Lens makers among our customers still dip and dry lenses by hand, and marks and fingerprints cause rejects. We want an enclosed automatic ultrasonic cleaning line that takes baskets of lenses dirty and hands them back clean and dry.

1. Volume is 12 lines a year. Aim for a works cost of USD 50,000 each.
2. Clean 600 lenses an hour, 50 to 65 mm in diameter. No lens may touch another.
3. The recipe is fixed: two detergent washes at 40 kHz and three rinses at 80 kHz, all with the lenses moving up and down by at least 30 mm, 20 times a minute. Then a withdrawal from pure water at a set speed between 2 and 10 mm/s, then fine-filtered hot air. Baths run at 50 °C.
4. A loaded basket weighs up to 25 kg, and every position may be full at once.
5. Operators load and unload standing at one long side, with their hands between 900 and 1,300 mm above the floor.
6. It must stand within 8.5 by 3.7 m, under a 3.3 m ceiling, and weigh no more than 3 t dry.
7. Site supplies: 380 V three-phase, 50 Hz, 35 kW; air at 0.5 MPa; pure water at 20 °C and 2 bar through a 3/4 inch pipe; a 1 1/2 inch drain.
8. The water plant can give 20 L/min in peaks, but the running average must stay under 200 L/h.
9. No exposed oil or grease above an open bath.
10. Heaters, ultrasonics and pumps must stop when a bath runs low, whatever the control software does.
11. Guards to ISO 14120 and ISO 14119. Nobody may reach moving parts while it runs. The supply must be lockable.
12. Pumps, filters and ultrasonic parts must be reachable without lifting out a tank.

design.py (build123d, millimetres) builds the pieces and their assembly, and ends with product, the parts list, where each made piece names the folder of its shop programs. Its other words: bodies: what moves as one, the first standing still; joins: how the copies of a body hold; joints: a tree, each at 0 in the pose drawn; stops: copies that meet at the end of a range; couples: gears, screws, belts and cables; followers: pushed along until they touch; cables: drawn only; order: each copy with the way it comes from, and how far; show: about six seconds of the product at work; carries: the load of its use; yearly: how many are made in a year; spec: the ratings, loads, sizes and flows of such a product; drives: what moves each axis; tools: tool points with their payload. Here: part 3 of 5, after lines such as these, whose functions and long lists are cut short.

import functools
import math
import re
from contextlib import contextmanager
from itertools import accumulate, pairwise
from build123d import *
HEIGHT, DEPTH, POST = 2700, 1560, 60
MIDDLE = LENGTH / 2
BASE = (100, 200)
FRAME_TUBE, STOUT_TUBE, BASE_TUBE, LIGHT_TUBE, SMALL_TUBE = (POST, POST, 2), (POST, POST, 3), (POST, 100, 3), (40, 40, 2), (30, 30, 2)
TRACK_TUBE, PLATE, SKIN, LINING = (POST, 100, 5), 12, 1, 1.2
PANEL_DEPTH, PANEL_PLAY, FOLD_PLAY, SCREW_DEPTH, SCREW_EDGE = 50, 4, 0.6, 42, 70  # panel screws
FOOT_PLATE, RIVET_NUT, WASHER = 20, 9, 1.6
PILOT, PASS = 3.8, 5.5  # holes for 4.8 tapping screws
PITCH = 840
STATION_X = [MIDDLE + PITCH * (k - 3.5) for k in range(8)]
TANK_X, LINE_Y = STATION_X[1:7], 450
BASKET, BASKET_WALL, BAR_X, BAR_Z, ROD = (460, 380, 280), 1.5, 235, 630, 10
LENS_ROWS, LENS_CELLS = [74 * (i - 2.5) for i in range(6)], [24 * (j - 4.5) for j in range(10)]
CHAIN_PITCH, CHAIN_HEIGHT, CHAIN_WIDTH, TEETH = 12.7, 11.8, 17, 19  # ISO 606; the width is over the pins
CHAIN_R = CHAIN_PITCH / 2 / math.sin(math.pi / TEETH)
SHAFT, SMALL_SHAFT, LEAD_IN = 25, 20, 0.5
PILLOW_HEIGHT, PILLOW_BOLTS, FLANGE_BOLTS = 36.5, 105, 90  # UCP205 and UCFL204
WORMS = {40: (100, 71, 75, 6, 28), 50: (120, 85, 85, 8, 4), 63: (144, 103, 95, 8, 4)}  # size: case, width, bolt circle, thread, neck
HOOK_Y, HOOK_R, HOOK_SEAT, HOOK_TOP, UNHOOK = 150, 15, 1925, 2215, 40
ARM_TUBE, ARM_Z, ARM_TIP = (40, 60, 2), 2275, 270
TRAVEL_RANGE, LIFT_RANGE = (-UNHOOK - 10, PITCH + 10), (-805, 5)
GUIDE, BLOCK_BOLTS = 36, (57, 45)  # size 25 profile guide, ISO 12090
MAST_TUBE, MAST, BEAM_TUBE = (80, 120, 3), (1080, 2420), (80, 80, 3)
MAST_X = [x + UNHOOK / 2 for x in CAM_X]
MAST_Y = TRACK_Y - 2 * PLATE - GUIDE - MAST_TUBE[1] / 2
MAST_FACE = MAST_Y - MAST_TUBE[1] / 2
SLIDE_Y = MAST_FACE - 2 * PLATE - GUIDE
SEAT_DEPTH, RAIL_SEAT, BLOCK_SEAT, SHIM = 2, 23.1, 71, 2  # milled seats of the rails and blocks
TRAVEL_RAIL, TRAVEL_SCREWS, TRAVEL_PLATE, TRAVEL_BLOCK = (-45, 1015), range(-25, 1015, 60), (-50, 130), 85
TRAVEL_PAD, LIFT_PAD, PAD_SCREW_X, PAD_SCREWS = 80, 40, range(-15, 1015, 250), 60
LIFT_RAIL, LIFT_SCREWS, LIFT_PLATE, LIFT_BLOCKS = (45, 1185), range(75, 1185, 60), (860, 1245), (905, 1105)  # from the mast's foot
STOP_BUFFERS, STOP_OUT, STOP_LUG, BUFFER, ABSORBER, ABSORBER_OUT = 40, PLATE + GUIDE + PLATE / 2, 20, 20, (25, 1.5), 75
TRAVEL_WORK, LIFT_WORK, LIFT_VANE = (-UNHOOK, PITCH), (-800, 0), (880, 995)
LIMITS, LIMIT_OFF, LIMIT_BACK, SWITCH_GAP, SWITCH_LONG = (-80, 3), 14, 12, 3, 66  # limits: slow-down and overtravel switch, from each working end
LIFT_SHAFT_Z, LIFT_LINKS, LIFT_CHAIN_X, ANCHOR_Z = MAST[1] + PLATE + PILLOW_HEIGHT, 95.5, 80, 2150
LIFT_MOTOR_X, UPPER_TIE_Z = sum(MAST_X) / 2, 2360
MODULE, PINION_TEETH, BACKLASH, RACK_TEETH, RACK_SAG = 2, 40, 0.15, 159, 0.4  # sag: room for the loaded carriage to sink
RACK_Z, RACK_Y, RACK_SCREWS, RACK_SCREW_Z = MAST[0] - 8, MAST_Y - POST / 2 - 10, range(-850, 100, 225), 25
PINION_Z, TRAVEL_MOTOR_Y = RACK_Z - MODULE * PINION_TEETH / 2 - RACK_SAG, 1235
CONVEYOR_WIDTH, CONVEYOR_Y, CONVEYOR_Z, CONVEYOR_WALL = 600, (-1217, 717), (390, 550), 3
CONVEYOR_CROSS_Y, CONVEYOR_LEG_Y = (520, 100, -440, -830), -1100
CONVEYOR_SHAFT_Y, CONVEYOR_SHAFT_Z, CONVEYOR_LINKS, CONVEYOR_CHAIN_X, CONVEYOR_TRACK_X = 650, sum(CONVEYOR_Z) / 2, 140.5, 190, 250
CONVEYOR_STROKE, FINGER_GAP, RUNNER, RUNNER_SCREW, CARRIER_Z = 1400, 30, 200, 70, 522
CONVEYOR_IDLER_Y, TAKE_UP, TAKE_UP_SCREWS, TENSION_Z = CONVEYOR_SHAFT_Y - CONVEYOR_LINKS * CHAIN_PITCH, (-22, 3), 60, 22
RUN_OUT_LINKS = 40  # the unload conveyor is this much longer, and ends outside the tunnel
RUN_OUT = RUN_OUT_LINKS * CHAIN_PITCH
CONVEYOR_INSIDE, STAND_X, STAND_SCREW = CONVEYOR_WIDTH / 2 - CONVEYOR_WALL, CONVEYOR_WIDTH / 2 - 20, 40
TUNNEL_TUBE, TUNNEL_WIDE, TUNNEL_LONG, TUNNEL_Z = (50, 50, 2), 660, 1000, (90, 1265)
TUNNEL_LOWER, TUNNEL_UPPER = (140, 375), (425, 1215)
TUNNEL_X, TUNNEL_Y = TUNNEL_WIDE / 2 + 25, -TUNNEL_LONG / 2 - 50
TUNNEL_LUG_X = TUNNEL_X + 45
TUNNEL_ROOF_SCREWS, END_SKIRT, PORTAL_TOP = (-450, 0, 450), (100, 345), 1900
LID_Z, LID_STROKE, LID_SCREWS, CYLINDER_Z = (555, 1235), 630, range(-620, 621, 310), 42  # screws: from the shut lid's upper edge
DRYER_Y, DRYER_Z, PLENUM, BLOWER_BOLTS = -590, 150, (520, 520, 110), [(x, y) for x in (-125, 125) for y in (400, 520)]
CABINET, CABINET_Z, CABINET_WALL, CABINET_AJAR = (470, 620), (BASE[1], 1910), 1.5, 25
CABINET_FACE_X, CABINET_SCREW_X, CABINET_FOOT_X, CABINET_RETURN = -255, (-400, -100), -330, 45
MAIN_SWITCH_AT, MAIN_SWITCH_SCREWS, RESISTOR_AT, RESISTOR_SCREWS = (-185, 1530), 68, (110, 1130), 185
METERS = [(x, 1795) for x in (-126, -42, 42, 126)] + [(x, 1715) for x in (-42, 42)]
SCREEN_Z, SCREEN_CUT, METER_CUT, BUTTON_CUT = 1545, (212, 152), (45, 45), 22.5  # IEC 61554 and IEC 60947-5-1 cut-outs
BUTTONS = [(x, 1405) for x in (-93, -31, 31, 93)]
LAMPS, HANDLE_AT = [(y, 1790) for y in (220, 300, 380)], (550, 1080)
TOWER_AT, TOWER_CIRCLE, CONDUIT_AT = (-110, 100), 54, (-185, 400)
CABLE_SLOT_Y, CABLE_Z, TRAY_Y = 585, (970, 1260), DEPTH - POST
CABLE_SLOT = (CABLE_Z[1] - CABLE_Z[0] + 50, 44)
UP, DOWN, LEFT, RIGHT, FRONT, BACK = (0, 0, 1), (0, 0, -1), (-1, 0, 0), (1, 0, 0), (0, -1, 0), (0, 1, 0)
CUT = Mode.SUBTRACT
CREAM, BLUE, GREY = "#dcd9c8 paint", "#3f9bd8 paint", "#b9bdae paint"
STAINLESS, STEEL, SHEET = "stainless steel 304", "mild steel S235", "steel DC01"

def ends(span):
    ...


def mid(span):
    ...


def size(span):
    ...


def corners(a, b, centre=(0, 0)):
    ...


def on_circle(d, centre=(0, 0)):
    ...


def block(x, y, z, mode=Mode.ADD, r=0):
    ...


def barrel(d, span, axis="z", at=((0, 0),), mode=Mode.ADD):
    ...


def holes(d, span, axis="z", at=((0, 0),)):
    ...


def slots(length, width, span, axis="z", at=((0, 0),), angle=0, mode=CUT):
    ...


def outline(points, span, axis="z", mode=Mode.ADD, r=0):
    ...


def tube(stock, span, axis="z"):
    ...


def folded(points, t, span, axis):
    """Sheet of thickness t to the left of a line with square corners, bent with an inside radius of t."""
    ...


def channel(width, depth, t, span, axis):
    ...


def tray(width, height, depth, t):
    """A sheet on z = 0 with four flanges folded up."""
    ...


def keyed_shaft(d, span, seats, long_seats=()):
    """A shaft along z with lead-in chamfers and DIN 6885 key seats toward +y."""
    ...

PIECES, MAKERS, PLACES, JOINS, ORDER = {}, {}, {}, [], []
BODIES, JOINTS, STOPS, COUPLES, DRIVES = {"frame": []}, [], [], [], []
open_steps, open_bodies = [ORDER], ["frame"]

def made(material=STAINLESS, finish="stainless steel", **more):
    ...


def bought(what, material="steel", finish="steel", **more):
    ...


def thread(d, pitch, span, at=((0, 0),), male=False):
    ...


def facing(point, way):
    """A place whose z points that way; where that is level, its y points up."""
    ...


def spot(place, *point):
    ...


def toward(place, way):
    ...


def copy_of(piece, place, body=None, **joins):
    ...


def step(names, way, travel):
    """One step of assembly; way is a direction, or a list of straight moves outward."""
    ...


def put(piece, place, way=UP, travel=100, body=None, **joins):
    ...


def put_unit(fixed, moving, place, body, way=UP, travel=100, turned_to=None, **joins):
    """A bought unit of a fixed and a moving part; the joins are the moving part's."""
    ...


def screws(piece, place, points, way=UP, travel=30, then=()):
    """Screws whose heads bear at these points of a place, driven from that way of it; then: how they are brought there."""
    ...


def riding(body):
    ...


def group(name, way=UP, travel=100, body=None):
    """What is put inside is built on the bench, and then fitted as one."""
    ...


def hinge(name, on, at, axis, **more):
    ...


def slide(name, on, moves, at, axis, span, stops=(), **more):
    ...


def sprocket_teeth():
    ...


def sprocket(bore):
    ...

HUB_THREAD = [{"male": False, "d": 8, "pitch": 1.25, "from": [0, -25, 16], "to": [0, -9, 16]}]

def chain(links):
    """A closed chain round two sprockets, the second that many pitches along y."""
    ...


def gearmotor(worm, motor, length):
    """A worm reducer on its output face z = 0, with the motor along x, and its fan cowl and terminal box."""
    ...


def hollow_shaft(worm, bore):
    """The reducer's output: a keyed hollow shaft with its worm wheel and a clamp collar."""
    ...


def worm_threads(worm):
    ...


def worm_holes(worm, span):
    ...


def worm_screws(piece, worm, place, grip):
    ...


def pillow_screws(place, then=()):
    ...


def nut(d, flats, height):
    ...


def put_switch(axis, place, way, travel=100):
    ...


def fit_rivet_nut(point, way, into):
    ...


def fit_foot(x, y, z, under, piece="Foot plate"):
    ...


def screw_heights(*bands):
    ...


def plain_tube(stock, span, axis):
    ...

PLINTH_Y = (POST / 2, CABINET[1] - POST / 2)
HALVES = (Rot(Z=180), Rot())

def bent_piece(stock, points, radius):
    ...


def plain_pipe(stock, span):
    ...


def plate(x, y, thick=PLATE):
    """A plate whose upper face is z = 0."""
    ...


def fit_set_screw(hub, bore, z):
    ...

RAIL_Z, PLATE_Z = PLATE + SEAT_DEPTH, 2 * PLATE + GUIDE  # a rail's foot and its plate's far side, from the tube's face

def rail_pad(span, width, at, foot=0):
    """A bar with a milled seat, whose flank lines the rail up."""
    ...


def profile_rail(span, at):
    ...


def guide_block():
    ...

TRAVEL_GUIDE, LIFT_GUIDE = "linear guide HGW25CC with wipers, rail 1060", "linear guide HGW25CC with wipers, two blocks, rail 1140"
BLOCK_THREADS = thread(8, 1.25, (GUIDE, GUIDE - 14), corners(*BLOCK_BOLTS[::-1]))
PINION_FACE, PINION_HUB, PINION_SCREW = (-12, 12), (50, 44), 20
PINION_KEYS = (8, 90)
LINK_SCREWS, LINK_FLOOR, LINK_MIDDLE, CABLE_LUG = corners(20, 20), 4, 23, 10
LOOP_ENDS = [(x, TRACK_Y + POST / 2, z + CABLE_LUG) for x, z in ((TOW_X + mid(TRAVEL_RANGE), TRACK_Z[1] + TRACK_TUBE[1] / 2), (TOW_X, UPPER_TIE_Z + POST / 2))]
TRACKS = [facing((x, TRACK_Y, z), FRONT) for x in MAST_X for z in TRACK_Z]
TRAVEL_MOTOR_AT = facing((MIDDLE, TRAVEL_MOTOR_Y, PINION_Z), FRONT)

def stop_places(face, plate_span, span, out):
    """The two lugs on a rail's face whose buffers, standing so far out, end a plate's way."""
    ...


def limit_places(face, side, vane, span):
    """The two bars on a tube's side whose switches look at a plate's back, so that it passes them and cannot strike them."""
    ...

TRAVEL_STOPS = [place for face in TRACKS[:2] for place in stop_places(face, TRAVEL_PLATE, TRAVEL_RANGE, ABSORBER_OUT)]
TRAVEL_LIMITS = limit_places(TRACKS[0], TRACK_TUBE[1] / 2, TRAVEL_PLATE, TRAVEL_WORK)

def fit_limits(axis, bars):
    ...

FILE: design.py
def fit_guide(kind, face, blocks, at, body):
    seat = face * Pos(0, 0, RAIL_Z)
    names = [copy_of(f"{kind} block", seat * Pos(x, 0), body) for x in blocks]
    step([copy_of(f"{kind} rail", seat), *names], FRONT, 100)
    inward = toward(seat, (math.copysign(100, mid((at[0], at[-1])) - blocks[0]), 0, 0))
    for x in at:
        screws("Screw M6x20", seat, [(x, 0, 13)], UP, 60)
        if over := [name for name, u in zip(names, blocks) if abs(u - x) < 48]:
            open_steps[-1][-1]["aside"] = dict.fromkeys(over, inward)


def fit_travel():
    for face in TRACKS:
        step([copy_of("Pad shim", face * Pos(x, 0)) for x in PAD_SCREW_X], FRONT, 30)
        put("Travel pad", face, FRONT)
        screws("Washer screw M6x25", face, [(x, y, RAIL_Z + SEAT_DEPTH) for x in PAD_SCREW_X for y in ends(PAD_SCREWS)])
        fit_guide("Travel", face, [TRAVEL_BLOCK], TRAVEL_SCREWS, "carriage")
    buffers = []
    for place in TRAVEL_STOPS:
        buffers.append(put("Shock absorber", place * Pos(0, STOP_OUT), toward(place, DOWN), 110))
        put("Absorber nut", place * facing((0, STOP_OUT, -STOP_LUG), DOWN), toward(place, DOWN), 50)
    fit_limits("travel", TRAVEL_LIMITS)
    axis = facing((MIDDLE, RACK_Y, PINION_Z), FRONT)
    motor = put_unit("Travel gearmotor", "Travel gear output", TRAVEL_MOTOR_AT * Rot(Z=180), "pinion", [(0, -10, 0), (0, 0, 300)], turned_to=TRAVEL_MOTOR_AT)
    worm_screws("Washer screw M8x25", 50, TRAVEL_MOTOR_AT, PLATE)
    with group("pinion shaft", [(0, -165, 0), (150, 0, 0), (0, 60, 0)], 0, "pinion"):
        put("Pinion shaft", axis, clamp=motor[1])
        for z in PINION_KEYS:
            put("Key", axis * Pos(0, 0, z))
    with riding("pinion"):
        pinion = put("Pinion", axis, BACK)
        fit_set_screw(axis, SHAFT, PINION_SCREW)
    with group("carriage", [(0, -10, 0), (0, 0, HEIGHT - 1000)], body="carriage"):
        masts = [put("Mast", Pos(MAST_X[0], MAST_Y, MAST[0]))]
        ties = [put(piece, Pos(MIDDLE, MAST_Y, z), FRONT, weld=masts) for piece, z in (("Lower tie", MAST[0] + POST / 2), ("Upper tie", UPPER_TIE_Z))]
        masts.append(put("Mast", Pos(MAST_X[1], MAST_Y, MAST[0]), RIGHT, weld=ties))
        plates = [put("Travel plate", face * Pos(0, 0, PLATE_Z), BACK, weld=masts[n // 2]) for n, face in enumerate(TRACKS)]
        put("Lift motor plate", LIFT_MOTOR_AT, weld=ties[1])
        put("Cable lug", Pos(*LOOP_ENDS[1]), weld=ties[1])
        for mast, x, face, s in zip(masts, MAST_X, MAST_FACES, (-1, 1)):
            put("Mast cap", Pos(x, MAST_Y, MAST[1] + PLATE), weld=mast)
            put("Lift pad", face, FRONT, weld=mast)
            put("Idler bracket", facing((x + s * IDLER_OUT, MAST_Y, IDLER_Z), (-s, 0, 0)), (s, 0, 0), weld=mast)
        lugs = [place for face in MAST_FACES for place in stop_places(face, LIFT_PLATE, LIFT_RANGE, BUFFER)]
        for n, place in enumerate(lugs):
            put("Stop lug", place, FRONT, weld=masts[n // 2])
        bars = limit_places(MAST_FACES[0], -MAST_TUBE[0] / 2, LIFT_VANE, LIFT_WORK)
        for place in bars:
            put("Switch bar", place, RIGHT, weld=masts[0])
        rack = put("Rack", Pos(MIDDLE, RACK_Y, RACK_Z), FRONT)
        screws("Screw M6x30", Pos(MIDDLE, RACK_Y, RACK_Z), [(x, -10, RACK_SCREW_Z) for x in RACK_SCREWS], FRONT)
        for face in MAST_FACES:
            fit_guide("Lift", face, LIFT_BLOCKS, LIFT_SCREWS, "beam")
        lift_buffers = [[put("Buffer", place * Pos(x, STOP_OUT), toward(place, UP), 20) for x in ends(STOP_BUFFERS)] for place in lugs]
        fit_limits("lift", bars)
    with riding("carriage"):
        for face in TRACKS:
            screws("Screw M8x20", face * Pos(TRAVEL_BLOCK, 0, PLATE_Z), corners(*BLOCK_BOLTS[::-1]), UP, 150)
    for end, body in zip(LOOP_ENDS, ("frame", "carriage")):
        with riding(body):
            put("Energy chain end", Pos(*end))
            screws("Screw M6x12", Pos(*end) * Pos(Z=LINK_FLOOR), LINK_SCREWS, UP, 50)
    slide("travel", "frame", "carriage", spot(TRACKS[0], TRAVEL_BLOCK, 0, RAIL_Z + 15), RIGHT, TRAVEL_RANGE, [[plates[0], b] for b in buffers])
    hinge("pinion", "frame", axis.position, BACK)
    COUPLES.append({"follows": "pinion", "drive": "travel", "ratio": 360 / (math.pi * MODULE * PINION_TEETH), "between": [pinion, rack]})
    DRIVES.append({"joint": "travel", "by": motor, "rated": 775, "peak": 1550, "speed": 390, "brake": True})
    return [pair[0] for pair in lift_buffers]


# ---------------------------------------------------------------- Lift: two chains raise the beam with its seven arms

MAST_FACES = [facing((x, MAST_FACE, MAST[0]), FRONT) * Rot(Z=90) for x in MAST_X]
LIFT_MOTOR_AT = facing((LIFT_MOTOR_X, MAST_Y, LIFT_SHAFT_Z), LEFT)
IDLER_Z = LIFT_SHAFT_Z - LIFT_LINKS * CHAIN_PITCH
LIFT_HALF = size(MAST_X) / 2 + LIFT_CHAIN_X
LIFT_KEYS, LIFT_MOTOR_KEY = (10 - LIFT_HALF, LIFT_HALF - 10), -55
ANCHOR_SCREWS, FORK_WIDTH, FORK_SLOT = [(-14, 0), (14, 0)], 35, CHAIN_WIDTH + 0.5
FORK_CHEEK, CHAIN_PIN_HOLE, ANCHOR_REACH = 8, 4.4, MAST_Y - CHAIN_R - SLIDE_Y - PLATE
IDLER_RING, RIB_Y = 22, (0, 55)
IDLER_OUT = LIFT_CHAIN_X - IDLER_RING / 2
ANCHORS_AT = [facing((x + s * LIFT_CHAIN_X, SLIDE_Y + PLATE, ANCHOR_Z), BACK) * Rot(Z=90) for x, s in zip(MAST_X, (-1, 1))]


@made(STEEL, CREAM)
def make_lift_pad():
    with BuildPart() as p:
        rail_pad(LIFT_RAIL, LIFT_PAD, LIFT_SCREWS)
    return p.part


@bought(LIFT_GUIDE, grams=3650)
def make_lift_rail():
    return profile_rail(LIFT_RAIL, LIFT_SCREWS)


@bought(LIFT_GUIDE, grams=590, threads=BLOCK_THREADS)
def make_lift_block():
    return guide_block()


@made(STEEL, CREAM)
def make_lift_motor_plate():
    tie = UPPER_TIE_Z - LIFT_SHAFT_Z
    with BuildPart() as p:
        plate(110, (tie - 20, 55))
        block(POST + 0.4, (tie - POST / 2, tie + POST / 2), 30, CUT)
        worm_holes(63, 30)
        block(44, (0, 60), 30, CUT)  # the shaft drops in from above
    return p.part


LIFT_MOTOR = "worm-geared motor size 63, 40:1, 380 V 750 W, 1400 rpm, with brake and encoder, hollow shaft with clamp collar"


@bought(LIFT_MOTOR, "aluminium", "#3a62a0 paint", grams=18000, threads=worm_threads(63))
def make_lift_gearmotor():
    return gearmotor(63, 160, 310)


@bought(LIFT_MOTOR)
def make_lift_gear_output():
    return hollow_shaft(63, SHAFT)


@made("steel C45", "steel")
def make_lift_shaft():
    with BuildPart() as p:
        keyed_shaft(SHAFT, 2 * LIFT_HALF + 20, LIFT_KEYS, [LIFT_MOTOR_KEY])
    return p.part


@bought("sprocket 08B-1, 19 teeth, bore 25 with keyway", grams=450, threads=HUB_THREAD)
def make_lift_sprocket():
    return sprocket(SHAFT)


IDLER = "idler sprocket 08B-1, 19 teeth, on a sealed ball bearing"


@bought(IDLER, grams=240)
def make_idler_sprocket():
    with BuildPart() as p:
        sprocket_teeth()
        barrel(40, 12)
        holes(22, 12)
    return p.part


@bought(IDLER, grams=40)
def make_idler_ring():
    return plain_pipe((22, 4.9), IDLER_RING)


@made(STEEL, CREAM)
def make_idler_bracket():
    with BuildPart() as p:
        channel(50, IDLER_OUT - MAST_TUBE[0] / 2, 3, 90, "y")
        slots(33, 13, 8, angle=90)  # takes up the chain
    return p.part


@bought("ISO4032 M12", STAINLESS, "stainless steel")
def make_nut_m12():
    return nut(12, 18, 10.8)


@bought("nickel-plated roller chain 08B-1, 210 links", grams=1850)
def make_lift_chain():
    return chain(LIFT_LINKS)


def chain_fork(length, reach):
    """A block whose slotted end straddles the chain and takes two of its pins; reach: to the pitch line."""
    block(length, FORK_WIDTH, (0, reach + FORK_CHEEK))
    block(length, FORK_SLOT, (reach - CHAIN_HEIGHT / 2, reach + FORK_CHEEK), CUT)
    holes(CHAIN_PIN_HOLE, FORK_WIDTH, "y", [(x, reach) for x in ends(CHAIN_PITCH)])


@bought("end of an extended pin 4.45 of chain 08B", STAINLESS, "stainless steel")
def make_chain_pin():
    with BuildPart() as p:
        barrel(4.45, (CHAIN_WIDTH / 2 + 0.1, FORK_WIDTH / 2))
    return p.part


def fit_chain_pins(fork, place, reach, body):
    for x in ends(CHAIN_PITCH):
        for way in (FRONT, BACK):
            put("Chain pin", place * facing((x, 0, reach), way), toward(place, way), 10, body, press=fork)


@made("steel C45", "zinc steel")
def make_chain_anchor():
    with BuildPart() as p:
        chain_fork(50, ANCHOR_REACH)
        holes(8, (0, 18), at=ANCHOR_SCREWS)
    return p.part


def anchor_holes(s):
    return [(ANCHOR_Z - MAST[0] + x, s * LIFT_CHAIN_X) for x, _ in ANCHOR_SCREWS]


def lift_plate(s):
    plate(LIFT_PLATE, (-45 * s, (LIFT_CHAIN_X + 20) * s))
    block(LIFT_PLATE, BLOCK_SEAT, (-PLATE, SEAT_DEPTH - PLATE), CUT)
    holes(9, 30, at=[at for x in LIFT_BLOCKS for at in corners(*BLOCK_BOLTS[::-1], (x, 0))])
    holes(9, 30, at=anchor_holes(s))


@made()
def make_lift_plate():
    with BuildPart() as p:
        lift_plate(-1)
    return p.part


@made()
def make_vaned_lift_plate():
    with BuildPart() as p:
        plate(LIFT_VANE, (-MAST_TUBE[0] / 2 - 2 * LIMIT_OFF, 0))
        lift_plate(1)
    return p.part


@made()
def make_lift_rib():
    foot, top = LIFT_PLATE[0] + 15, ARM_Z - BEAM_TUBE[1] / 2 - MAST[0]
    with BuildPart() as p:
        outline([(foot, 0), (top, 0), (top, 74), (top - 60, 74), (foot, 15)], 8, "y")
    return p.part


@made()
def make_lift_beam():
    return plain_tube(BEAM_TUBE, 6 * PITCH + 80, "x")


@made()
def make_arm():
    return plain_tube(ARM_TUBE, (ARM_TIP - LINE_Y, SLIDE_Y - BEAM_TUBE[0] - LINE_Y), "y")


PRONG = (-235, HOOK_Y + 15)  # the last frame is a fork that passes down round a raised basket's bars


@made()
def make_long_arm():
    return plain_tube(ARM_TUBE, (PRONG[0] - 5, SLIDE_Y - BEAM_TUBE[0] - LINE_Y), "y")


@made()
def make_prong():
    return plain_tube(SMALL_TUBE, PRONG, "y")


@made()
def make_hook_bar():
    return plain_tube(SMALL_TUBE, 2 * BAR_X + 40, "x")


@made()
def make_hook_tie():
    return plain_tube(SMALL_TUBE, 2 * HOOK_Y - SMALL_TUBE[0], "y")


# From the middle of a bar that hangs in it; the tip rises at 45 degrees.
HOOK_CORNER, HOOK_TIP = HOOK_R - ROD - HOOK_R * math.tan(math.radians(67.5)), 40
HOOK = ((ROD, 0), [(HOOK_R, 0, HOOK_TOP - HOOK_SEAT), (HOOK_R, 0, HOOK_CORNER), (HOOK_R - HOOK_TIP, 0, HOOK_CORNER + HOOK_TIP)], HOOK_R)


@made()
def make_hook():
    return bent_piece(*HOOK)


TOOLS = []


def fit_hook_frame(x, beam):
    arm = put("Arm", Pos(x + UNHOOK / 2, LINE_Y, ARM_Z), FRONT, weld=beam)
    centre = Pos(x + UNHOOK + HOOK_R, LINE_Y, HOOK_TOP + SMALL_TUBE[1] / 2)
    bars = [put("Hook bar", centre * Pos(0, y), DOWN, weld=arm) for y in (-HOOK_Y, HOOK_Y)]
    for u in (-BAR_X, BAR_X):
        put("Hook tie", centre * Pos(u, 0), DOWN, weld=bars)
        for bar, y in zip(bars, (-HOOK_Y, HOOK_Y)):
            put("Hook", Pos(x + UNHOOK + u, LINE_Y + y, HOOK_SEAT), DOWN, weld=bar)
    return arm


def fit_hook_fork(x, beam):
    arm, half = put("Long arm", Pos(x + UNHOOK / 2, LINE_Y, ARM_Z), FRONT, weld=beam), SMALL_TUBE[0] / 2
    centre = Pos(x + UNHOOK + HOOK_R + ROD / 2 + half, LINE_Y, HOOK_TOP)
    bar = put("Hook bar", centre * Pos(0, PRONG[0] + half, half), DOWN, weld=arm)
    for u in (-BAR_X, BAR_X):
        prong = put("Prong", centre * Pos(u, 0, -half), DOWN, weld=bar)
        for y in (-HOOK_Y, HOOK_Y):
            put("Hook", Pos(x + UNHOOK + u, LINE_Y + y, HOOK_SEAT), DOWN, weld=prong)
    return arm


def fit_lift(buffers):
    with group("beam", [(0, -90, 0), (0, 0, 900)], body="beam"):
        beam = put("Lift beam", Pos(LIFT_MOTOR_X, SLIDE_Y - BEAM_TUBE[0] / 2, ARM_Z))
        for x in STATION_X[:7]:
            arm = (fit_hook_fork if x == TANK_X[5] else fit_hook_frame)(x, beam)
            TOOLS.append({"on": arm, "at": (x + UNHOOK, LINE_Y, HOOK_SEAT), "payload_kg": 25})
        plates = [put(piece, face * Pos(0, 0, PLATE_Z), BACK, weld=beam) for piece, face in zip(("Vaned lift plate", "Lift plate"), MAST_FACES)]
        anchors = []
        for place, face, held, s in zip(ANCHORS_AT, MAST_FACES, plates, (1, -1)):
            for y in RIB_Y:
                put("Lift rib", face * Pos(0, s * y, PLATE_Z), DOWN, weld=[held, beam])
            anchors.append(put("Chain anchor", place, BACK))
            screws("Screw M8x25", place * Pos(0, 0, -PLATE), ANCHOR_SCREWS, DOWN)
    with riding("beam"):
        for face in MAST_FACES:
            for x in LIFT_BLOCKS:
                screws("Screw M8x20", face * Pos(x, 0, PLATE_Z), corners(*BLOCK_BOLTS[::-1]), UP, 150)
    on_shaft = lambda u, way=RIGHT: facing((LIFT_MOTOR_X + u, MAST_Y, LIFT_SHAFT_Z), way)
    with group("lift drive", UP, 400, "carriage"):
        shaft = put("Lift shaft", on_shaft(0), body="lift shaft")
        put("Long key", on_shaft(LIFT_MOTOR_KEY), body="lift shaft")
        motor = put_unit("Lift gearmotor", "Lift gear output", LIFT_MOTOR_AT, "lift shaft", LEFT, 1500, clamp=shaft)
        wheels = []
        for s, seat in zip((-1, 1), LIFT_KEYS):
            put_unit("Pillow block", "Pillow ring", on_shaft(s * size(MAST_X) / 2), "lift shaft", (s, 0, 0), 150, clamp=shaft)
            put("Key", on_shaft(seat), body="lift shaft")
            hub = on_shaft(s * LIFT_HALF, (-s, 0, 0))
            wheels.append(put("Lift sprocket", hub, (s, 0, 0), body="lift shaft"))
            put("Set screw", hub * facing((0, -SHAFT / 2 - 12, 16), FRONT), DOWN, 30, "lift shaft")
    slide("lift", "carriage", "beam", spot(MAST_FACES[0], LIFT_BLOCKS[0], 0, RAIL_Z + 15), UP, LIFT_RANGE, [[plates[0], b] for b in buffers])
    hinge("lift shaft", "carriage", LIFT_MOTOR_AT.position, RIGHT)
    with riding("carriage"):
        worm_screws("Screw M8x25", 63, LIFT_MOTOR_AT, PLATE)
        for s, wheel, name in zip((-1, 1), wheels, ("left idler", "right idler")):
            pillow_screws(on_shaft(s * size(MAST_X) / 2))
            place = facing((LIFT_MOTOR_X + s * LIFT_HALF, MAST_Y, IDLER_Z), (s, 0, 0))
            _, idler = put_unit("Idler ring", "Idler sprocket", place, name, (s, 0, 0))
            put("Nut M12", place * facing((0, 0, -IDLER_RING / 2 - 3), DOWN), [(0, 0, -65), (70 * s, 0, 0)])
            screws("Screw M12x40", place, [(0, 0, IDLER_RING / 2)], UP, 60)
            belt = copy_of("Lift chain", place)
            ORDER.append({"put": [belt], "in_place": "wound"})
            fit_chain_pins(anchors[s > 0], ANCHORS_AT[s > 0], ANCHOR_REACH, "beam")
            hinge(name, "carriage", place.position, RIGHT)
            if s < 0:
                COUPLES.append({"follows": "lift shaft", "drive": "lift", "between": [anchors[0], wheel], "belt": belt})
            COUPLES.append({"follows": name, "drive": "lift shaft", "between": [idler, wheel], "belt": belt})
    DRIVES.append({"joint": "lift", "by": motor, "rated": 3700, "peak": 6000, "speed": 140, "brake": True})


# ---------------------------------------------------------------- Conveyors: two chains pull a basket carrier along two tracks

PAD, NOSE_SCREWS = 10, [(CONVEYOR_Y[0] + 14, v) for v in (-60, 60)]
TENSION_SCREWS = [(x, TENSION_Z) for x in ends(2 * CONVEYOR_INSIDE - PAD)]  # through the nose; they draw the take-up plates forward
TRACK_TOP = CONVEYOR_SHAFT_Z + SMALL_TUBE[1] / 2 + 20
CONVEYOR_KEYS = (10 - CONVEYOR_CHAIN_X, CONVEYOR_CHAIN_X - 10)
MOTOR_KEY, SWITCH_LUG_Y, NIP_COVER = CONVEYOR_WIDTH / 2 + 60, 45, (456, 190, 120)


def conveyor_range(more):
    return -CONVEYOR_STROKE - more - FINGER_GAP, FINGER_GAP


def track_span(more):
    return [LINE_Y + end + v for end, v in zip(conveyor_range(more), ends(RUNNER))]


def conveyor_side(more, driven):
    with BuildPart() as p:
        channel(size(CONVEYOR_Z), 30, CONVEYOR_WALL, (CONVEYOR_Y[0] - more, CONVEYOR_Y[1]), "x")
        holes(RIVET_NUT, 8, at=[(y - more, v) for y, v in NOSE_SCREWS])
        slots(size(TAKE_UP) + 9, 9, 8, at=[(CONVEYOR_IDLER_Y - more + mid(TAKE_UP), v) for v in ends(TAKE_UP_SCREWS)])
        if driven:
            holes(44, 8, at=[(CONVEYOR_SHAFT_Y, 0)])
            holes(6.6, 8, at=on_circle(WORMS[40][2], (CONVEYOR_SHAFT_Y, 0)))
    return p.part


@made()
def make_conveyor_side():
    return conveyor_side(0, False)


@made()
def make_conveyor_drive_side():
    return conveyor_side(0, True)


@made()
def make_long_conveyor_side():
    return conveyor_side(RUN_OUT, False)


@made()
def make_long_conveyor_drive_side():
    return conveyor_side(RUN_OUT, True)


@made()
def make_conveyor_nose():
    with BuildPart() as p:
        channel(CONVEYOR_WIDTH + 2 * CONVEYOR_WALL + FOLD_PLAY, 32, CONVEYOR_WALL, (-130, size(CONVEYOR_Z) / 2), "y")
        holes(6.6, 700, "x", [(v, y - CONVEYOR_Y[0] + 2 * CONVEYOR_WALL) for y, v in NOSE_SCREWS])
        holes(7, 8, at=TENSION_SCREWS)
    return p.part


@made()
def make_nip_cover():
    """It boxes in the two sprockets at the operator's end, under the carrier's way."""
    width, long, deep = NIP_COVER
    with BuildPart() as p:
        folded([(long, -deep), (long, 0), (0, 0)], 1.5, width, "x")
        block(CONVEYOR_WIDTH - 64, (0, long - 60), (-1.5, 0))
        for x in (-CONVEYOR_CHAIN_X, CONVEYOR_CHAIN_X):
            block([x + u for u in ends(CHAIN_WIDTH + 8)], (long - 6, long), (-deep, 0), CUT)
    return p.part


@made()
def make_conveyor_tail():
    with BuildPart() as p:
        block(CONVEYOR_WIDTH, size(CONVEYOR_Z), (0, CONVEYOR_WALL), r=6)
    return p.part


@made()
def make_conveyor_cross():
    return plain_tube(SMALL_TUBE, 2 * CONVEYOR_INSIDE, "x")


@made()
def make_conveyor_track():
    return plain_tube((20, 20, 2), track_span(0), "y")


@made()
def make_long_conveyor_track():
    return plain_tube((20, 20, 2), track_span(RUN_OUT), "y")


@made()
def make_chain_rail():
    """The rollers of the upper strand run on it, between their plates."""
    with BuildPart() as p:
        block(6, (CONVEYOR_CROSS_Y[-1] - 25, CONVEYOR_CROSS_Y[0] + 25), (0, 18))
    return p.part


@made()
def make_track_stop():
    with BuildPart() as p:
        block(20, (-20, 12), (0, 6), r=3)
    return p.part


@made()
def make_switch_lug():
    with BuildPart() as p:
        plate(30, (-30, 15), 8)
        holes(12, 30)
    return p.part


@made()
def make_bearing_pad():
    with BuildPart() as p:
        plate(116, 80, PAD)
        worm_holes(40, 30)
        holes(10, 30, at=[(x, 0) for x in ends(FLANGE_BOLTS)])
    return p.part


@made()
def make_take_up_plate():
    with BuildPart() as p:
        block(116, 80, PAD, r=3)
        block((-46, -16), [TENSION_Z + v for v in ends(12)], PAD, CUT, r=2)
        holes(6, (-60, -40), "x", [(TENSION_Z, 0)])
        holes(10, 30, at=[(x, 0) for x in ends(FLANGE_BOLTS)])
        holes(8, 30, at=[(0, y) for y in ends(TAKE_UP_SCREWS)])
    return p.part


@made()
def make_stand_rail():
    return plain_tube(LIGHT_TUBE, (CONVEYOR_LEG_Y - 50, 550), "y")


@made()
def make_long_stand_rail():
    return plain_tube(LIGHT_TUBE, (CONVEYOR_LEG_Y - RUN_OUT - 50, 550), "y")


@made()
def make_stand_leg():
    return plain_tube(LIGHT_TUBE, (0, CONVEYOR_Z[0] - 40 - BASE[0]), "z")


@made()
def make_stand_stub():
    return plain_tube(LIGHT_TUBE, (0, CONVEYOR_Z[0] - 40 - BASE[1] - 6), "z")


@made()
def make_stand_tie():
    return plain_tube(SMALL_TUBE, 2 * STAND_X - 40, "x")


@made()
def make_stand_shoe():
    with BuildPart() as p:
        plate((-26, STAND_SCREW + 14), 52, 6)
        holes(6.6, 30, at=[(STAND_SCREW, 0)])
    return p.part


FLANGE_BEARING = "two-bolt flange ball bearing UCFL204, sealed, with clamp collar"


@bought(FLANGE_BEARING, STAINLESS, "stainless steel", grams=340)
def make_flange_bearing():
    with BuildPart() as p:
        slots(FLANGE_BOLTS + 23, 23, (0, 11), mode=Mode.ADD)
        barrel(60, (0, 25))
        holes(29, 60)
        holes(12, 60, at=[(x, 0) for x in ends(FLANGE_BOLTS)])
    return p.part

@bought(FLANGE_BEARING, STAINLESS, "stainless steel", grams=110)
def make_flange_ring():
    return plain_pipe((29, 4.5), (2, 33))


@made()
def make_conveyor_drive_shaft():
    with BuildPart() as p:
        keyed_shaft(SMALL_SHAFT, (PAD + 2 - CONVEYOR_INSIDE, MOTOR_KEY + 52), (*CONVEYOR_KEYS, MOTOR_KEY))
    return p.part


@made()
def make_conveyor_idler_shaft():
    with BuildPart() as p:
        keyed_shaft(SMALL_SHAFT, 2 * (CONVEYOR_INSIDE - PAD - 2), CONVEYOR_KEYS)
    return p.part


@bought("stainless sprocket 08B-1, 19 teeth, bore 20 with keyway", STAINLESS, "stainless steel", grams=480, threads=HUB_THREAD)
def make_conveyor_sprocket():
    return sprocket(SMALL_SHAFT)


@bought("stainless roller chain 08B-1, 300 links", STAINLESS, "blackened steel", grams=2650)
def make_conveyor_chain():
    return chain(CONVEYOR_LINKS)


@bought("stainless roller chain 08B-1, 380 links", STAINLESS, "blackened steel", grams=3350)
def make_long_conveyor_chain():
    return chain(CONVEYOR_LINKS + RUN_OUT_LINKS)


CONVEYOR_MOTOR = "worm-geared motor size 40, 60:1, three-phase 230 V 120 W, 1400 rpm, hollow shaft with clamp collar"


@bought(CONVEYOR_MOTOR, "aluminium", "aluminium", grams=5800, threads=worm_threads(40))
def make_conveyor_gearmotor():
    return gearmotor(40, 116, 190)


@bought(CONVEYOR_MOTOR)
def make_conveyor_gear_output():
    return hollow_shaft(40, SMALL_SHAFT)


@made()
def make_carrier():
    half = BASKET[1] / 2 + 2 * CONVEYOR_WALL + 2
    with BuildPart() as p:
        block(2 * CONVEYOR_TRACK_X + 30, BASKET[1], (0, CONVEYOR_WALL), r=6)
        channel(2 * half, 24, CONVEYOR_WALL, 400, "x")
        for s in (-1, 1):  # the rims and the bar between these windows trip the switches: one edge slows the carrier, the next stops it
            block(340, (25 * s, (BASKET[1] / 2 - 25) * s), 8, CUT, r=10)
        holes(PASS, 8, at=corners(2 * CONVEYOR_TRACK_X, 2 * RUNNER_SCREW))
    return p.part


RUNNER_GROOVE, DOG_REACH = (21, 10), CARRIER_Z - CONVEYOR_SHAFT_Z - CHAIN_R


@made()
def make_basket_guide():
    with BuildPart() as p:
        outline([(0, 0), (30, 0), (30, 21), (10, 21), (0, 6)], 8, "y")
    return p.part


@made("acetal (POM)", "white plastic")
def make_runner():
    top = CARRIER_Z - TRACK_TOP
    with BuildPart() as p:
        block(RUNNER, 35, (-RUNNER_GROOVE[1], top))
        block(RUNNER, RUNNER_GROOVE[0], (-RUNNER_GROOVE[1], 0), CUT)
        holes(PILOT, (0, top), at=[(-RUNNER_SCREW, 0), (RUNNER_SCREW, 0)])
    return p.part


@made()
def make_chain_dog():
    with BuildPart() as p:
        chain_fork(40, DOG_REACH)
    return p.part


def sized(piece, more):
    return f"Long {piece.lower()}" if more else piece


def weld_conveyor(name, here, side, more):
    webs = {s: here * facing((s * CONVEYOR_WIDTH / 2, 0, CONVEYOR_SHAFT_Z), (-s, 0, 0)) * Rot(Z=90 + 90 * s) for s in (-1, 1)}
    sides, leg_y = {side: put(sized("Conveyor drive side", more), webs[side])}, CONVEYOR_LEG_Y - more
    cross_y = sorted({*CONVEYOR_CROSS_Y, CONVEYOR_CROSS_Y[-1] - more}, reverse=True)
    crosses = [put("Conveyor cross", here * Pos(0, y, CONVEYOR_SHAFT_Z), (-side, 0, 0), weld=sides[side]) for y in cross_y]
    sides[-side] = put(sized("Conveyor side", more), webs[-side], (-side, 0, 0), weld=crosses)
    rails, legs = [], []
    for s in (-1, 1):
        put("Bearing pad", webs[s] * Pos(CONVEYOR_SHAFT_Y, 0, CONVEYOR_WALL + PAD), BACK, 150, weld=sides[s])
        for y, v in NOSE_SCREWS:
            fit_rivet_nut(spot(webs[s], y - more, v, 0), (s, 0, 0), sides[s])
        track = put(sized("Conveyor track", more), here * Pos(s * CONVEYOR_TRACK_X, 0, TRACK_TOP - 10), weld=crosses)
        stops = [put("Track stop", here * facing((s * CONVEYOR_TRACK_X, y, TRACK_TOP), way), weld=track) for y, way in zip(track_span(more), (FRONT, BACK))]
        put("Chain rail", here * Pos(s * CONVEYOR_CHAIN_X, 0, TRACK_TOP - 20), weld=crosses[:len(CONVEYOR_CROSS_Y)])
        rails.append(put(sized("Stand rail", more), here * Pos(s * STAND_X, 0, CONVEYOR_Z[0] - 20), DOWN, weld=sides[s]))
        legs.append(put("Stand leg", here * Pos(s * STAND_X, leg_y, BASE[0]), DOWN, weld=rails[-1]))
        shoe = here * Pos(s * STAND_X, POST / 2, BASE[1] + 6) * Rot(Z=90 - 90 * s)
        put("Stand shoe", shoe, DOWN, weld=put("Stand stub", shoe, DOWN, weld=rails[-1]))
        fit_foot(here.position.X + s * STAND_X, leg_y, BASE[0], legs[-1], "Stand foot plate")
    put("Stand tie", here * Pos(0, leg_y, BASE[1]), FRONT, weld=legs)
    put("Conveyor tail", here * facing((0, CONVEYOR_Y[1], CONVEYOR_SHAFT_Z), BACK), BACK, weld=sides.values())
    for k in (0, 1, *range(3, len(crosses))):  # switches under the carrier's way: at the hooks, in the doorway, over the dryer and at the outer end
        lug = here * Pos(0, cross_y[k], CONVEYOR_SHAFT_Z + 4) * HALVES[k > 0] * Pos(0, SWITCH_LUG_Y)
        put("Switch lug", lug, weld=crosses[k])
        put_switch(name, lug * facing((0, 0, -21), DOWN), DOWN)
        put("Switch nut", lug)
    for s in (-1, 1):
        put("Take up plate", webs[s] * Pos(CONVEYOR_IDLER_Y - more, 0, CONVEYOR_WALL + PAD / 2) * Rot(X=90 + 90 * s), FRONT, 150)
        screws("Washer screw M8x14", webs[s], [(CONVEYOR_IDLER_Y - more, v, 0) for v in ends(TAKE_UP_SCREWS)], DOWN)
    return rails, stops


def fit_conveyor(name, x, side, more=0):
    """side: where the motor sits; more: added length."""
    here, drive, idle = Pos(x, 0), f"{name} drive", f"{name} idler"
    on_shaft = lambda y, u, s: here * facing((u, y, CONVEYOR_SHAFT_Z), (s, 0, 0))
    seat = lambda y, s: on_shaft(y, s * (CONVEYOR_INSIDE - PAD), -s)
    hub = lambda y, s: on_shaft(y, s * CONVEYOR_CHAIN_X, -s)
    rear, front, wheels = CONVEYOR_SHAFT_Y, CONVEYOR_IDLER_Y - more, {}
    shoes = ends(2 * (STAND_X + STAND_SCREW))
    for u in shoes:
        fit_rivet_nut((x + u, POST / 2, BASE[1]), UP, f"Base rail-{1 + (side > 0)}")
    with group(f"{name} conveyor", [(0, 0, 5), (0, -800, 0)]):
        rails, stops = weld_conveyor(name, here, side, more)
        if name == "unload":
            fit_hot_air(here, rails)
        with group(idle, FRONT, 200):
            shaft = put("Conveyor idler shaft", on_shaft(front, 0, 1), body=idle)
            for s, u in zip((-1, 1), CONVEYOR_KEYS):
                put("Small key", on_shaft(front, u, 1), body=idle)
                wheels[idle] = put("Conveyor sprocket", hub(front, s), (s, 0, 0), 150, idle)
                put("Set screw", hub(front, s) * facing((0, -SMALL_SHAFT / 2 - 12, 16), FRONT), DOWN, 30, idle)
                put_unit("Flange bearing", "Flange ring", seat(front, s), idle, (s, 0, 0), clamp=shaft)
        rings = [put_unit("Flange bearing", "Flange ring", seat(rear, s), drive, (-s, 0, 0))[1] for s in (-1, 1)]
        for y in (front, rear):
            for s in (-1, 1):
                screws("Screw M10x20", seat(y, s), [(u, 0, 11) for u in ends(FLANGE_BOLTS)], UP, 40, [(0, 0, -30)])
        motor_at = on_shaft(rear, side * CONVEYOR_WIDTH / 2, side)
        pair = [put("Conveyor sprocket", hub(rear, s), UP, 150, drive) for s in (-1, 1)]
        shaft = put("Conveyor drive shaft", on_shaft(rear, 0, side), (side, 0, 0), 700, drive, clamp=rings)
        for s, u, wheels[drive] in zip((-1, 1), CONVEYOR_KEYS, pair):
            put("Small key", on_shaft(rear, u, 1), body=drive)
            open_steps[-1][-1]["aside"] = {wheels[drive]: (-40 * s, 0, 0)}
            put("Set screw", hub(rear, s) * facing((0, -SMALL_SHAFT / 2 - 12, 16), FRONT), DOWN, 30, drive)
        put("Small key", on_shaft(rear, side * MOTOR_KEY, 1), body=drive)
        motor = put_unit("Conveyor gearmotor", "Conveyor gear output", motor_at * Rot(Z=-90), drive, (side, 0, 0), 150, motor_at, clamp=shaft)
        worm_screws("Screw M6x25", 40, motor_at, CONVEYOR_WALL + PAD)
        nose_at = here * facing((0, CONVEYOR_Y[0] - more - 2 * CONVEYOR_WALL, CONVEYOR_SHAFT_Z), BACK)
        with group(f"{name} nose", UP, 250):
            nose = put("Conveyor nose", nose_at)
            put("Nip cover", here * Pos(0, CONVEYOR_Y[0] - more - CONVEYOR_WALL, CARRIER_Z - 3), BACK, weld=nose)
        screws("Screw M6x45", nose_at, TENSION_SCREWS, DOWN, 60)
        for s in (-1, 1):
            screws("Screw M6x12", here, [(s * ((CONVEYOR_WIDTH + FOLD_PLAY) / 2 + CONVEYOR_WALL), y - more, CONVEYOR_SHAFT_Z + v) for y, v in NOSE_SCREWS], (s, 0, 0))
            belt = copy_of(sized("Conveyor chain", more), on_shaft(rear, s * CONVEYOR_CHAIN_X, 1) * Rot(Z=90))
            open_steps[-1].append({"put": [belt], "in_place": "wound"})
        with group(f"{name} carrier", body=f"{name} carrier"):
            deck = here * Pos(0, LINE_Y, CARRIER_Z)
            carrier = put("Carrier", deck)
            for turn in HALVES:
                put("Basket guide", deck * turn * Pos(BASKET[0] / 2 + 1.5, 0, CONVEYOR_WALL), weld=carrier)
            under = [deck * facing((s * CONVEYOR_CHAIN_X, 0, 0), DOWN) * Rot(Z=90) for s in (-1, 1)]
            dogs = [put("Chain dog", place, DOWN, weld=carrier) for place in under]
            runners = [put("Runner", here * Pos(s * CONVEYOR_TRACK_X, LINE_Y, TRACK_TOP) * Rot(Z=90), DOWN) for s in (-1, 1)]
            screws("Sheet screw", deck * Pos(0, 0, CONVEYOR_WALL), corners(2 * CONVEYOR_TRACK_X, 2 * RUNNER_SCREW))
        for dog, place in zip(dogs, under):
            fit_chain_pins(dog, place, DOG_REACH, f"{name} carrier")
    screws("Screw M6x16", here, [(u, POST / 2, BASE[1] + 6) for u in shoes])
    first = {"after": {"lid": LID_STROKE}} if name == "unload" else {}
    slide(name, "frame", f"{name} carrier", (x + CONVEYOR_TRACK_X, LINE_Y, TRACK_TOP), BACK, conveyor_range(more), [[runners[1], stop] for stop in stops], lifts_off=True, **first)
    hinge(drive, "frame", (x, rear, CONVEYOR_SHAFT_Z), RIGHT)
    hinge(idle, "frame", (x, front, CONVEYOR_SHAFT_Z), RIGHT)
    COUPLES.append({"follows": drive, "drive": name, "between": [dogs[1], wheels[drive]], "belt": belt})
    COUPLES.append({"follows": idle, "drive": drive, "between": [wheels[idle], wheels[drive]], "belt": belt})
    DRIVES.append({"joint": name, "by": motor, "rated": 720, "peak": 1000, "speed": 94})


# ---------------------------------------------------------------- Hot-air tunnel over the unload conveyor

DUCT, DUCT_Z, AIR_FILTER_Y = 70, 52, (265, 355)
AIR_FILTER_SCREWS = [(x, mid(AIR_FILTER_Y)) for x in ends(490)]


@made()
def make_dryer_hanger():
    with BuildPart() as p:
        channel(CONVEYOR_WIDTH + 4, CONVEYOR_Z[0] - 12 - DRYER_Z, 2, (-280, 560), "y")
        holes(PILOT, 6, at=BLOWER_BOLTS + AIR_FILTER_SCREWS)
        holes(8, 6)  # drains the plenum
    return p.part


@made()
def make_plenum():
    with BuildPart() as p:
        tray(*PLENUM, LINING)
        slots(320, 12, 4, at=[(x, 0) for x in LENS_ROWS], angle=90)  # one nozzle under each row of lenses
        holes(DUCT + 0.5, (-300, 0), "y", [(0, PLENUM[2] - DUCT_Z)])
    return p.part


@bought("H13 filter 450 x 170 x 70 for 120 C, upright in a closed duct box with 70 mm ports", "aluminium", "aluminium", grams=3000)
def make_air_filter():
    with BuildPart() as p:
        block(460, AIR_FILTER_Y, (0, 180))
        block(510, (AIR_FILTER_Y[0] + 20, AIR_FILTER_Y[1] - 20), (0, 2), r=5)
        barrel(DUCT, (PLENUM[1] / 2 - 10, AIR_FILTER_Y[0]), "y", [(0, DUCT_Z)])
        holes(DUCT - 4, (0, AIR_FILTER_Y[1]), "y", [(0, DUCT_Z)])
        holes(DUCT + 0.5, (AIR_FILTER_Y[1] - 10, AIR_FILTER_Y[1]), "y", [(0, DUCT_Z)])
        holes(PASS, 6, at=AIR_FILTER_SCREWS)
    return p.part


@bought("hot-air blower 380 V 4500 W, IP54, with drip roof, side intake, thermostat and thermal fuse", finish="zinc steel", grams=11000)
def make_hot_air_blower():
    with BuildPart() as p:
        block(280, (380, 540), (0, 3), r=6)
        block(170, (370, 550), (0, 170), r=10)
        block(220, (360, 556), (170, 173), r=10)
        barrel(DUCT, (AIR_FILTER_Y[1] - 10, 370), "y", [(0, DUCT_Z)])
        holes(DUCT - 4, (0, 460), "y", [(0, DUCT_Z)])
        holes(110, (-50, 85), "x", [(460, 90)])
        holes(PASS, 8, at=BLOWER_BOLTS)
    return p.part


def fit_hot_air(here, rails):
    floor = here * Pos(0, DRYER_Y, DRYER_Z + 2)
    with group("hot air", DOWN, 300):
        hanger = put("Dryer hanger", floor * Pos(0, 0, -2), weld=rails)
        put("Plenum", floor * facing((0, 0, PLENUM[2]), DOWN), UP, 300, weld=hanger)
        put("Air filter", floor, BACK, 350)
        screws("Sheet screw", floor * Pos(0, 0, 2), AIR_FILTER_SCREWS)
        put("Hot air blower", floor, BACK, 350)
        screws("Sheet screw", floor * Pos(0, 0, 3), BLOWER_BOLTS)


@made(STEEL, CREAM)
def make_tunnel_leg():
    at = [(SCREW_DEPTH - 25, z - TUNNEL_Z[0]) for z in screw_heights(TUNNEL_LOWER, TUNNEL_UPPER)]
    with BuildPart() as p:
        tube(TUNNEL_TUBE, (0, size(TUNNEL_Z)))
        holes(PILOT, (20, 30), "x", at)
        holes(PILOT, (20, 30), "y", at)
    return p.part


@made(STEEL, CREAM)
def make_portal_leg():
    with BuildPart() as p:
        tube(TUNNEL_TUBE, (0, PORTAL_TOP - TUNNEL_Z[0]))
        holes(PILOT, (20, 30), "y", [(x, z - TUNNEL_Z[0]) for x in ends(2 * (SCREW_DEPTH - 25)) for z in screw_heights(TUNNEL_LOWER, TUNNEL_UPPER)])
        holes(PILOT, (-30, -20), "y", [(0, z - TUNNEL_Z[0]) for z in screw_heights(END_SKIRT) + [LID_Z[1] + v for v in LID_SCREWS]])
    return p.part


@made(STEEL, CREAM)
def make_tunnel_rail():
    return plain_tube(TUNNEL_TUBE, TUNNEL_LONG, "y")


@made(STEEL, CREAM)
def make_tunnel_top_rail():
    with BuildPart() as p:
        tube(TUNNEL_TUBE, TUNNEL_LONG, "y")
        holes(PILOT, (20, 30), at=[(0, y) for y in TUNNEL_ROOF_SCREWS])
    return p.part


@made(STEEL, CREAM)
def make_tunnel_cross():
    return plain_tube(TUNNEL_TUBE, TUNNEL_WIDE, "x")


@made(STEEL, CREAM)
def make_tunnel_lug():
    with BuildPart() as p:
        plate(40, 50, 8)
        holes(6.6, 30)
    return p.part


@made(SHEET, BLUE)
def make_tunnel_side_panel():
    return panel(TUNNEL_LONG, TUNNEL_UPPER)


@made(SHEET, BLUE)
def make_tunnel_side_skirt():
    return panel(TUNNEL_LONG, TUNNEL_LOWER)


TUNNEL_STOP = (-430, 260)


@made(SHEET, BLUE)
def make_tunnel_stop_panel():
    with BuildPart() as p:
        panel_tray(TUNNEL_LONG, TUNNEL_UPPER)
        holes(BUTTON_CUT, 4, at=[TUNNEL_STOP])
    return p.part


END_SKIRT_SCREWS = corners(2 * TUNNEL_X, size(END_SKIRT) - 2 * SCREW_EDGE)


@made(SHEET, BLUE)
def make_tunnel_end_skirt():
    with BuildPart() as p:
        block(2 * TUNNEL_X + 40, size(END_SKIRT), (0, 2), r=4)
        holes(PASS, 6, at=END_SKIRT_SCREWS)
    return p.part


LID_HALF, LID_SHEET, LID_RIDE, BRIDGE_Y, AIR_VALVE_X = TUNNEL_X - 17, 1.5, 5, 20, 150


@made()
def make_tunnel_roof():
    with BuildPart() as p:
        block(2 * TUNNEL_X + 42, (2 - TUNNEL_LONG / 2, TUNNEL_LONG / 2 + 46), (0, LINING), r=4)
        block(TUNNEL_WIDE - PANEL_PLAY, TUNNEL_LONG + 92, (0, LINING), r=4)
        holes(PASS, 4, at=[(x, y) for x in (-TUNNEL_X, TUNNEL_X) for y in TUNNEL_ROOF_SCREWS])
    return p.part


@made("acetal (POM)", "black plastic")
def make_lid_guide():
    with BuildPart() as p:
        block((-30, 12), 2 * (PORTAL_TOP - LID_Z[1]), (0, 12))
        block((-30, -15), 2 * (PORTAL_TOP - LID_Z[1]), (LID_RIDE - 0.5, LID_RIDE + LID_SHEET + 0.5), CUT)
        holes(PASS, 30, at=[(0, y) for y in LID_SCREWS])
    return p.part


@made()
def make_dryer_lid():
    """It closes the tunnel's end, and rises to let the basket out."""
    foot = -size(LID_Z)
    with BuildPart() as p:
        block(2 * LID_HALF, (foot + 8, 0), (0, LID_SHEET), r=5)
        folded([(foot, CYLINDER_Z + 12), (foot, 0), (foot / 2, 0)], LID_SHEET, 500, "x")
        holes(11, (foot, foot + 2), "y", [(0, CYLINDER_Z - LID_RIDE)])
    return p.part


@made()
def make_cylinder_bridge():
    with BuildPart() as p:
        folded([(-35, 12), (3, 12), (3, CYLINDER_Z + 22)], 3, 2 * TUNNEL_X + 24, "x")
        holes(PASS, 40, at=[(x, -BRIDGE_Y) for x in (-TUNNEL_X, TUNNEL_X)])
        holes(22.5, 8, "y", [(0, CYLINDER_Z)])
        holes(5.5, 8, "y", [(AIR_VALVE_X + u, CYLINDER_Z) for u in (-20, 20)])
    return p.part


CYLINDER = "round air cylinder 25 x 630, ISO 6432, with two reed contacts"
ROD_OUT = BRIDGE_Y + 3 + size(LID_Z)  # from the cylinder's shoulder to the lid's foot


@bought(CYLINDER, "aluminium", "aluminium", grams=650, threads=thread(22, 1.5, (0, 20), male=True))
def make_lid_cylinder():
    with BuildPart() as p:
        barrel(30, (-LID_STROKE - 80, 0))
        barrel(22, (0, 20))
        holes(25, (-LID_STROKE - 50, -30))
        holes(10, (-30, 20))
    return p.part


@bought(CYLINDER, finish="chrome", grams=500, threads=thread(10, 1.25, (ROD_OUT - 14, ROD_OUT + 12), male=True))
def make_lid_piston():
    with BuildPart() as p:
        barrel(25, (-50, -30))
        barrel(10, (-30, ROD_OUT + 12))
    return p.part


@bought("ISO4035 M10x1.25", STAINLESS, "stainless steel")
def make_nut_m10():
    return nut(10, 16, 5)


@bought("ISO4032 M5", STAINLESS, "stainless steel")
def make_nut_m5():
    return nut(5, 8, 4.7)


@bought("lock nut M22x1.5", finish="zinc steel", threads=thread(22, 1.5, (0, 6)))
def make_lock_nut():
    return nut(22, 27, 6)


@bought("3/2 solenoid air valve, 24 V 3 W, with push-in fittings, throttles and a regulator set to 0.4 MPa", "aluminium", "aluminium", grams=220)
def make_air_valve():
    with BuildPart() as p:
        block(100, 30, (0, 20), r=3)
        holes(5.5, 50, at=[(-20, 0), (20, 0)])
    return p.part


def fit_lid(portal):
    for turn in HALVES:
        put("Lid guide", portal * turn * Pos(TUNNEL_X, 0), FRONT)
    put("Dryer lid", portal * Pos(0, 0, LID_RIDE), UP, 1400, "lid")
    put("Cylinder bridge", portal * Pos(0, BRIDGE_Y), FRONT)
    screws("Long sheet screw", portal, [(u, y, 12 if y else 15) for u in (-TUNNEL_X, TUNNEL_X) for y in LID_SCREWS])
    axis = portal * facing((0, BRIDGE_Y + 3, CYLINDER_Z), FRONT)
    put("Lock nut", axis * Pos(0, 0, 3), FRONT)
    put("Nut M10", axis * Pos(0, 0, ROD_OUT - LID_SHEET - 5), FRONT, body="lid")
    cylinder = put_unit("Lid cylinder", "Lid piston", axis, "lid", UP, 750)
    put("Nut M10", axis * Pos(0, 0, ROD_OUT), DOWN, 30, "lid")
    valve = portal * facing((AIR_VALVE_X, BRIDGE_Y + 3, CYLINDER_Z), BACK)
    put("Air valve", valve)
    for u in (-20, 20):
        screws("Screw M5x30", valve, [(u, 0, 20)])
        put("Nut M5", valve * facing((u, 0, -3), DOWN), DOWN, 20)
    slide("lid", "frame", "lid", axis.position, UP, (0, LID_STROKE), [cylinder, cylinder])
    # Air only lifts the lid. It shuts by its own 62 N, which is under the 75 N that ISO 14120 allows.
    DRIVES.append({"joint": "lid", "by": cylinder, "rated": 140, "peak": 165, "speed": 150})


def fit_tunnel():
    x, here = STATION_X[7], Pos(STATION_X[7], TUNNEL_Y)
    half, top = TUNNEL_LONG / 2 + 25, here * Pos(0, 0, TUNNEL_Z[1])
    levels = (TUNNEL_LOWER[0] - 25, TUNNEL_UPPER[0] - 25, TUNNEL_UPPER[1] + 25)
    for s in (-1, 1):
        fit_rivet_nut((x + s * TUNNEL_LUG_X, 0, mid(BASE)), FRONT, "Base rail-2")
    with group("tunnel", [(0, -20, 0), (0, 0, 35), (0, -1900, 0)]):
        legs = {}
        for s, turn in ((-1, 270), (1, 180)):
            legs[s] = [put(piece, here * Pos(s * TUNNEL_X, y, TUNNEL_Z[0]) * Rot(Z=by)) for piece, y, by in (("Portal leg", -half, 0), ("Tunnel leg", half, turn))]
            for z in levels:
                put("Tunnel top rail" if z == levels[2] else "Tunnel rail", here * Pos(s * TUNNEL_X, 0, z), (s, 0, 0), weld=legs[s])
            put("Tunnel lug", facing((x + s * TUNNEL_LUG_X, -8, mid(BASE)), FRONT), (s, 0, 0), weld=legs[s][1])
            for y, leg in zip((-half, half), legs[s]):
                fit_foot(x + s * TUNNEL_X, TUNNEL_Y + y, TUNNEL_Z[0], leg)
        for end, z in ((0, levels[2]), (0, PORTAL_TOP - 25), (1, levels[2])):
            put("Tunnel cross", here * Pos(0, (-half, half)[end], z), (FRONT, BACK)[end], weld=[legs[-1][end], legs[1][end]])
        for s, piece in ((1, "Tunnel side panel"), (-1, "Tunnel stop panel")):
            fit_panel("Tunnel side skirt", x + s * (TUNNEL_X + 25), TUNNEL_Y, (-s, 0, 0), TUNNEL_LONG, TUNNEL_LOWER)
            face = fit_panel(piece, x + s * (TUNNEL_X + 25), TUNNEL_Y, (-s, 0, 0), TUNNEL_LONG, TUNNEL_UPPER)
        fit_button("Emergency stop", face * Pos(*TUNNEL_STOP), SKIN)
        put("Tunnel roof", top)
        screws("Sheet screw", top, [(u, y, LINING) for u in (-TUNNEL_X, TUNNEL_X) for y in TUNNEL_ROOF_SCREWS])
        fit_lid(facing((x, 2 * TUNNEL_Y, LID_Z[1]), FRONT))
    screws("Screw M6x16", Pos(x, -8, mid(BASE)), [(s * TUNNEL_LUG_X, 0) for s in (-1, 1)], FRONT)
    skirt = facing((x, 2 * TUNNEL_Y, mid(END_SKIRT)), FRONT)
    put("Tunnel end skirt", skirt, [(0, -30, 0), (-800, 0, 0)])
    screws("Sheet screw", skirt * Pos(0, 0, 2), END_SKIRT_SCREWS)


# ---------------------------------------------------------------- Control cabinet and generators

CABINET_DOOR = (CABINET[1] - 20, size(CABINET_Z) - 20)
CABINET_SCREWS = [(x, y) for x in CABINET_SCREW_X for y in PLINTH_Y]
STRIP_Y, STRIP_SCREWS = 510, size(CABLE_Z) + 30


def cabinet_shell(y, s):
    folded([(0, y), (-CABINET[0], y), (-CABINET[0], y + CABINET_RETURN * s)][::-s], CABINET_WALL, (0, size(CABINET_Z)), "z")


def cut_out(across, high, x, z):
    block([CABINET_FACE_X + x + u for u in ends(across)], 6, [z - CABINET_Z[0] + v for v in ends(high)], CUT)


@made(SHEET, GREY)
def make_cabinet_front():
    with BuildPart() as p:
        cabinet_shell(0, 1)
        for x, z in METERS:
            cut_out(*METER_CUT, x, z)
        cut_out(*SCREEN_CUT, 0, SCREEN_Z)
        holes(BUTTON_CUT, 6, "y", [(CABINET_FACE_X + x, z - CABINET_Z[0]) for x, z in BUTTONS])
    return p.part


@made(SHEET, GREY)
def make_cabinet_back():
    switch = (MAIN_SWITCH_AT[0], MAIN_SWITCH_AT[1] - CABINET_Z[0])
    with BuildPart() as p:
        cabinet_shell(0, -1)
        slots(200, 6, 6, "y", [(-CABINET[0] / 2, z + 16 * k) for z in (150, 1480) for k in range(6)])  # vents
        holes(BUTTON_CUT, 6, "y", [switch])
        holes(PASS, 6, "y", corners(MAIN_SWITCH_SCREWS, MAIN_SWITCH_SCREWS, switch))
    return p.part


@made(SHEET, GREY)
def make_cabinet_wall():
    with BuildPart() as p:
        block((-CABINET_WALL, 0), (CABINET_WALL, CABINET[1] - CABINET_WALL), (0, size(CABINET_Z)))
        slots(*CABLE_SLOT, 6, "x", [(CABLE_SLOT_Y, mid(CABLE_Z) - CABINET_Z[0])], 90)
    return p.part


def cabinet_lid():
    block((CABINET_WALL - CABINET[0], -CABINET_WALL), (CABINET_WALL, CABINET[1] - CABINET_WALL), (0, CABINET_WALL), r=CABINET_WALL)


@made(SHEET, GREY)
def make_cabinet_floor():
    with BuildPart() as p:
        cabinet_lid()
        holes(6.6, 6, at=CABINET_SCREWS)
    return p.part


@made(SHEET, GREY)
def make_cabinet_roof():
    with BuildPart() as p:
        cabinet_lid()
        holes(40.1, 6, at=[CONDUIT_AT])
        holes(14, 6, at=[TOWER_AT])
        holes(PILOT, 6, at=on_circle(TOWER_CIRCLE, TOWER_AT))
    return p.part


@made(SHEET, GREY)
def make_cabinet_lip():
    """With the returns of front and back, these two give the door's gasket a face all round."""
    with BuildPart() as p:
        block(CABINET[1] - 2 * CABINET_RETURN, CABINET_RETURN, (0, CABINET_WALL))
    return p.part


def on_door(y, z):
    return y - CABINET_DOOR[0] / 2, z - mid(CABINET_Z)


@made(SHEET, GREY)
def make_cabinet_door():
    x, y = on_door(*HANDLE_AT)
    with BuildPart() as p:
        tray(*CABINET_DOOR, 20, CABINET_WALL)
        holes(BUTTON_CUT, 6, at=[on_door(*at) for at in LAMPS])
        block((x - 12, x + 12), (y - 55, y + 55), 6, CUT)
        for s in (-1, 1):
            block((s * (CABINET_DOOR[0] / 2 - 2.5 * CABINET_WALL), s * CABINET_DOOR[0]), (y - 8, y + 8), 50, CUT)  # reliefs that part the long flanges
    return p.part
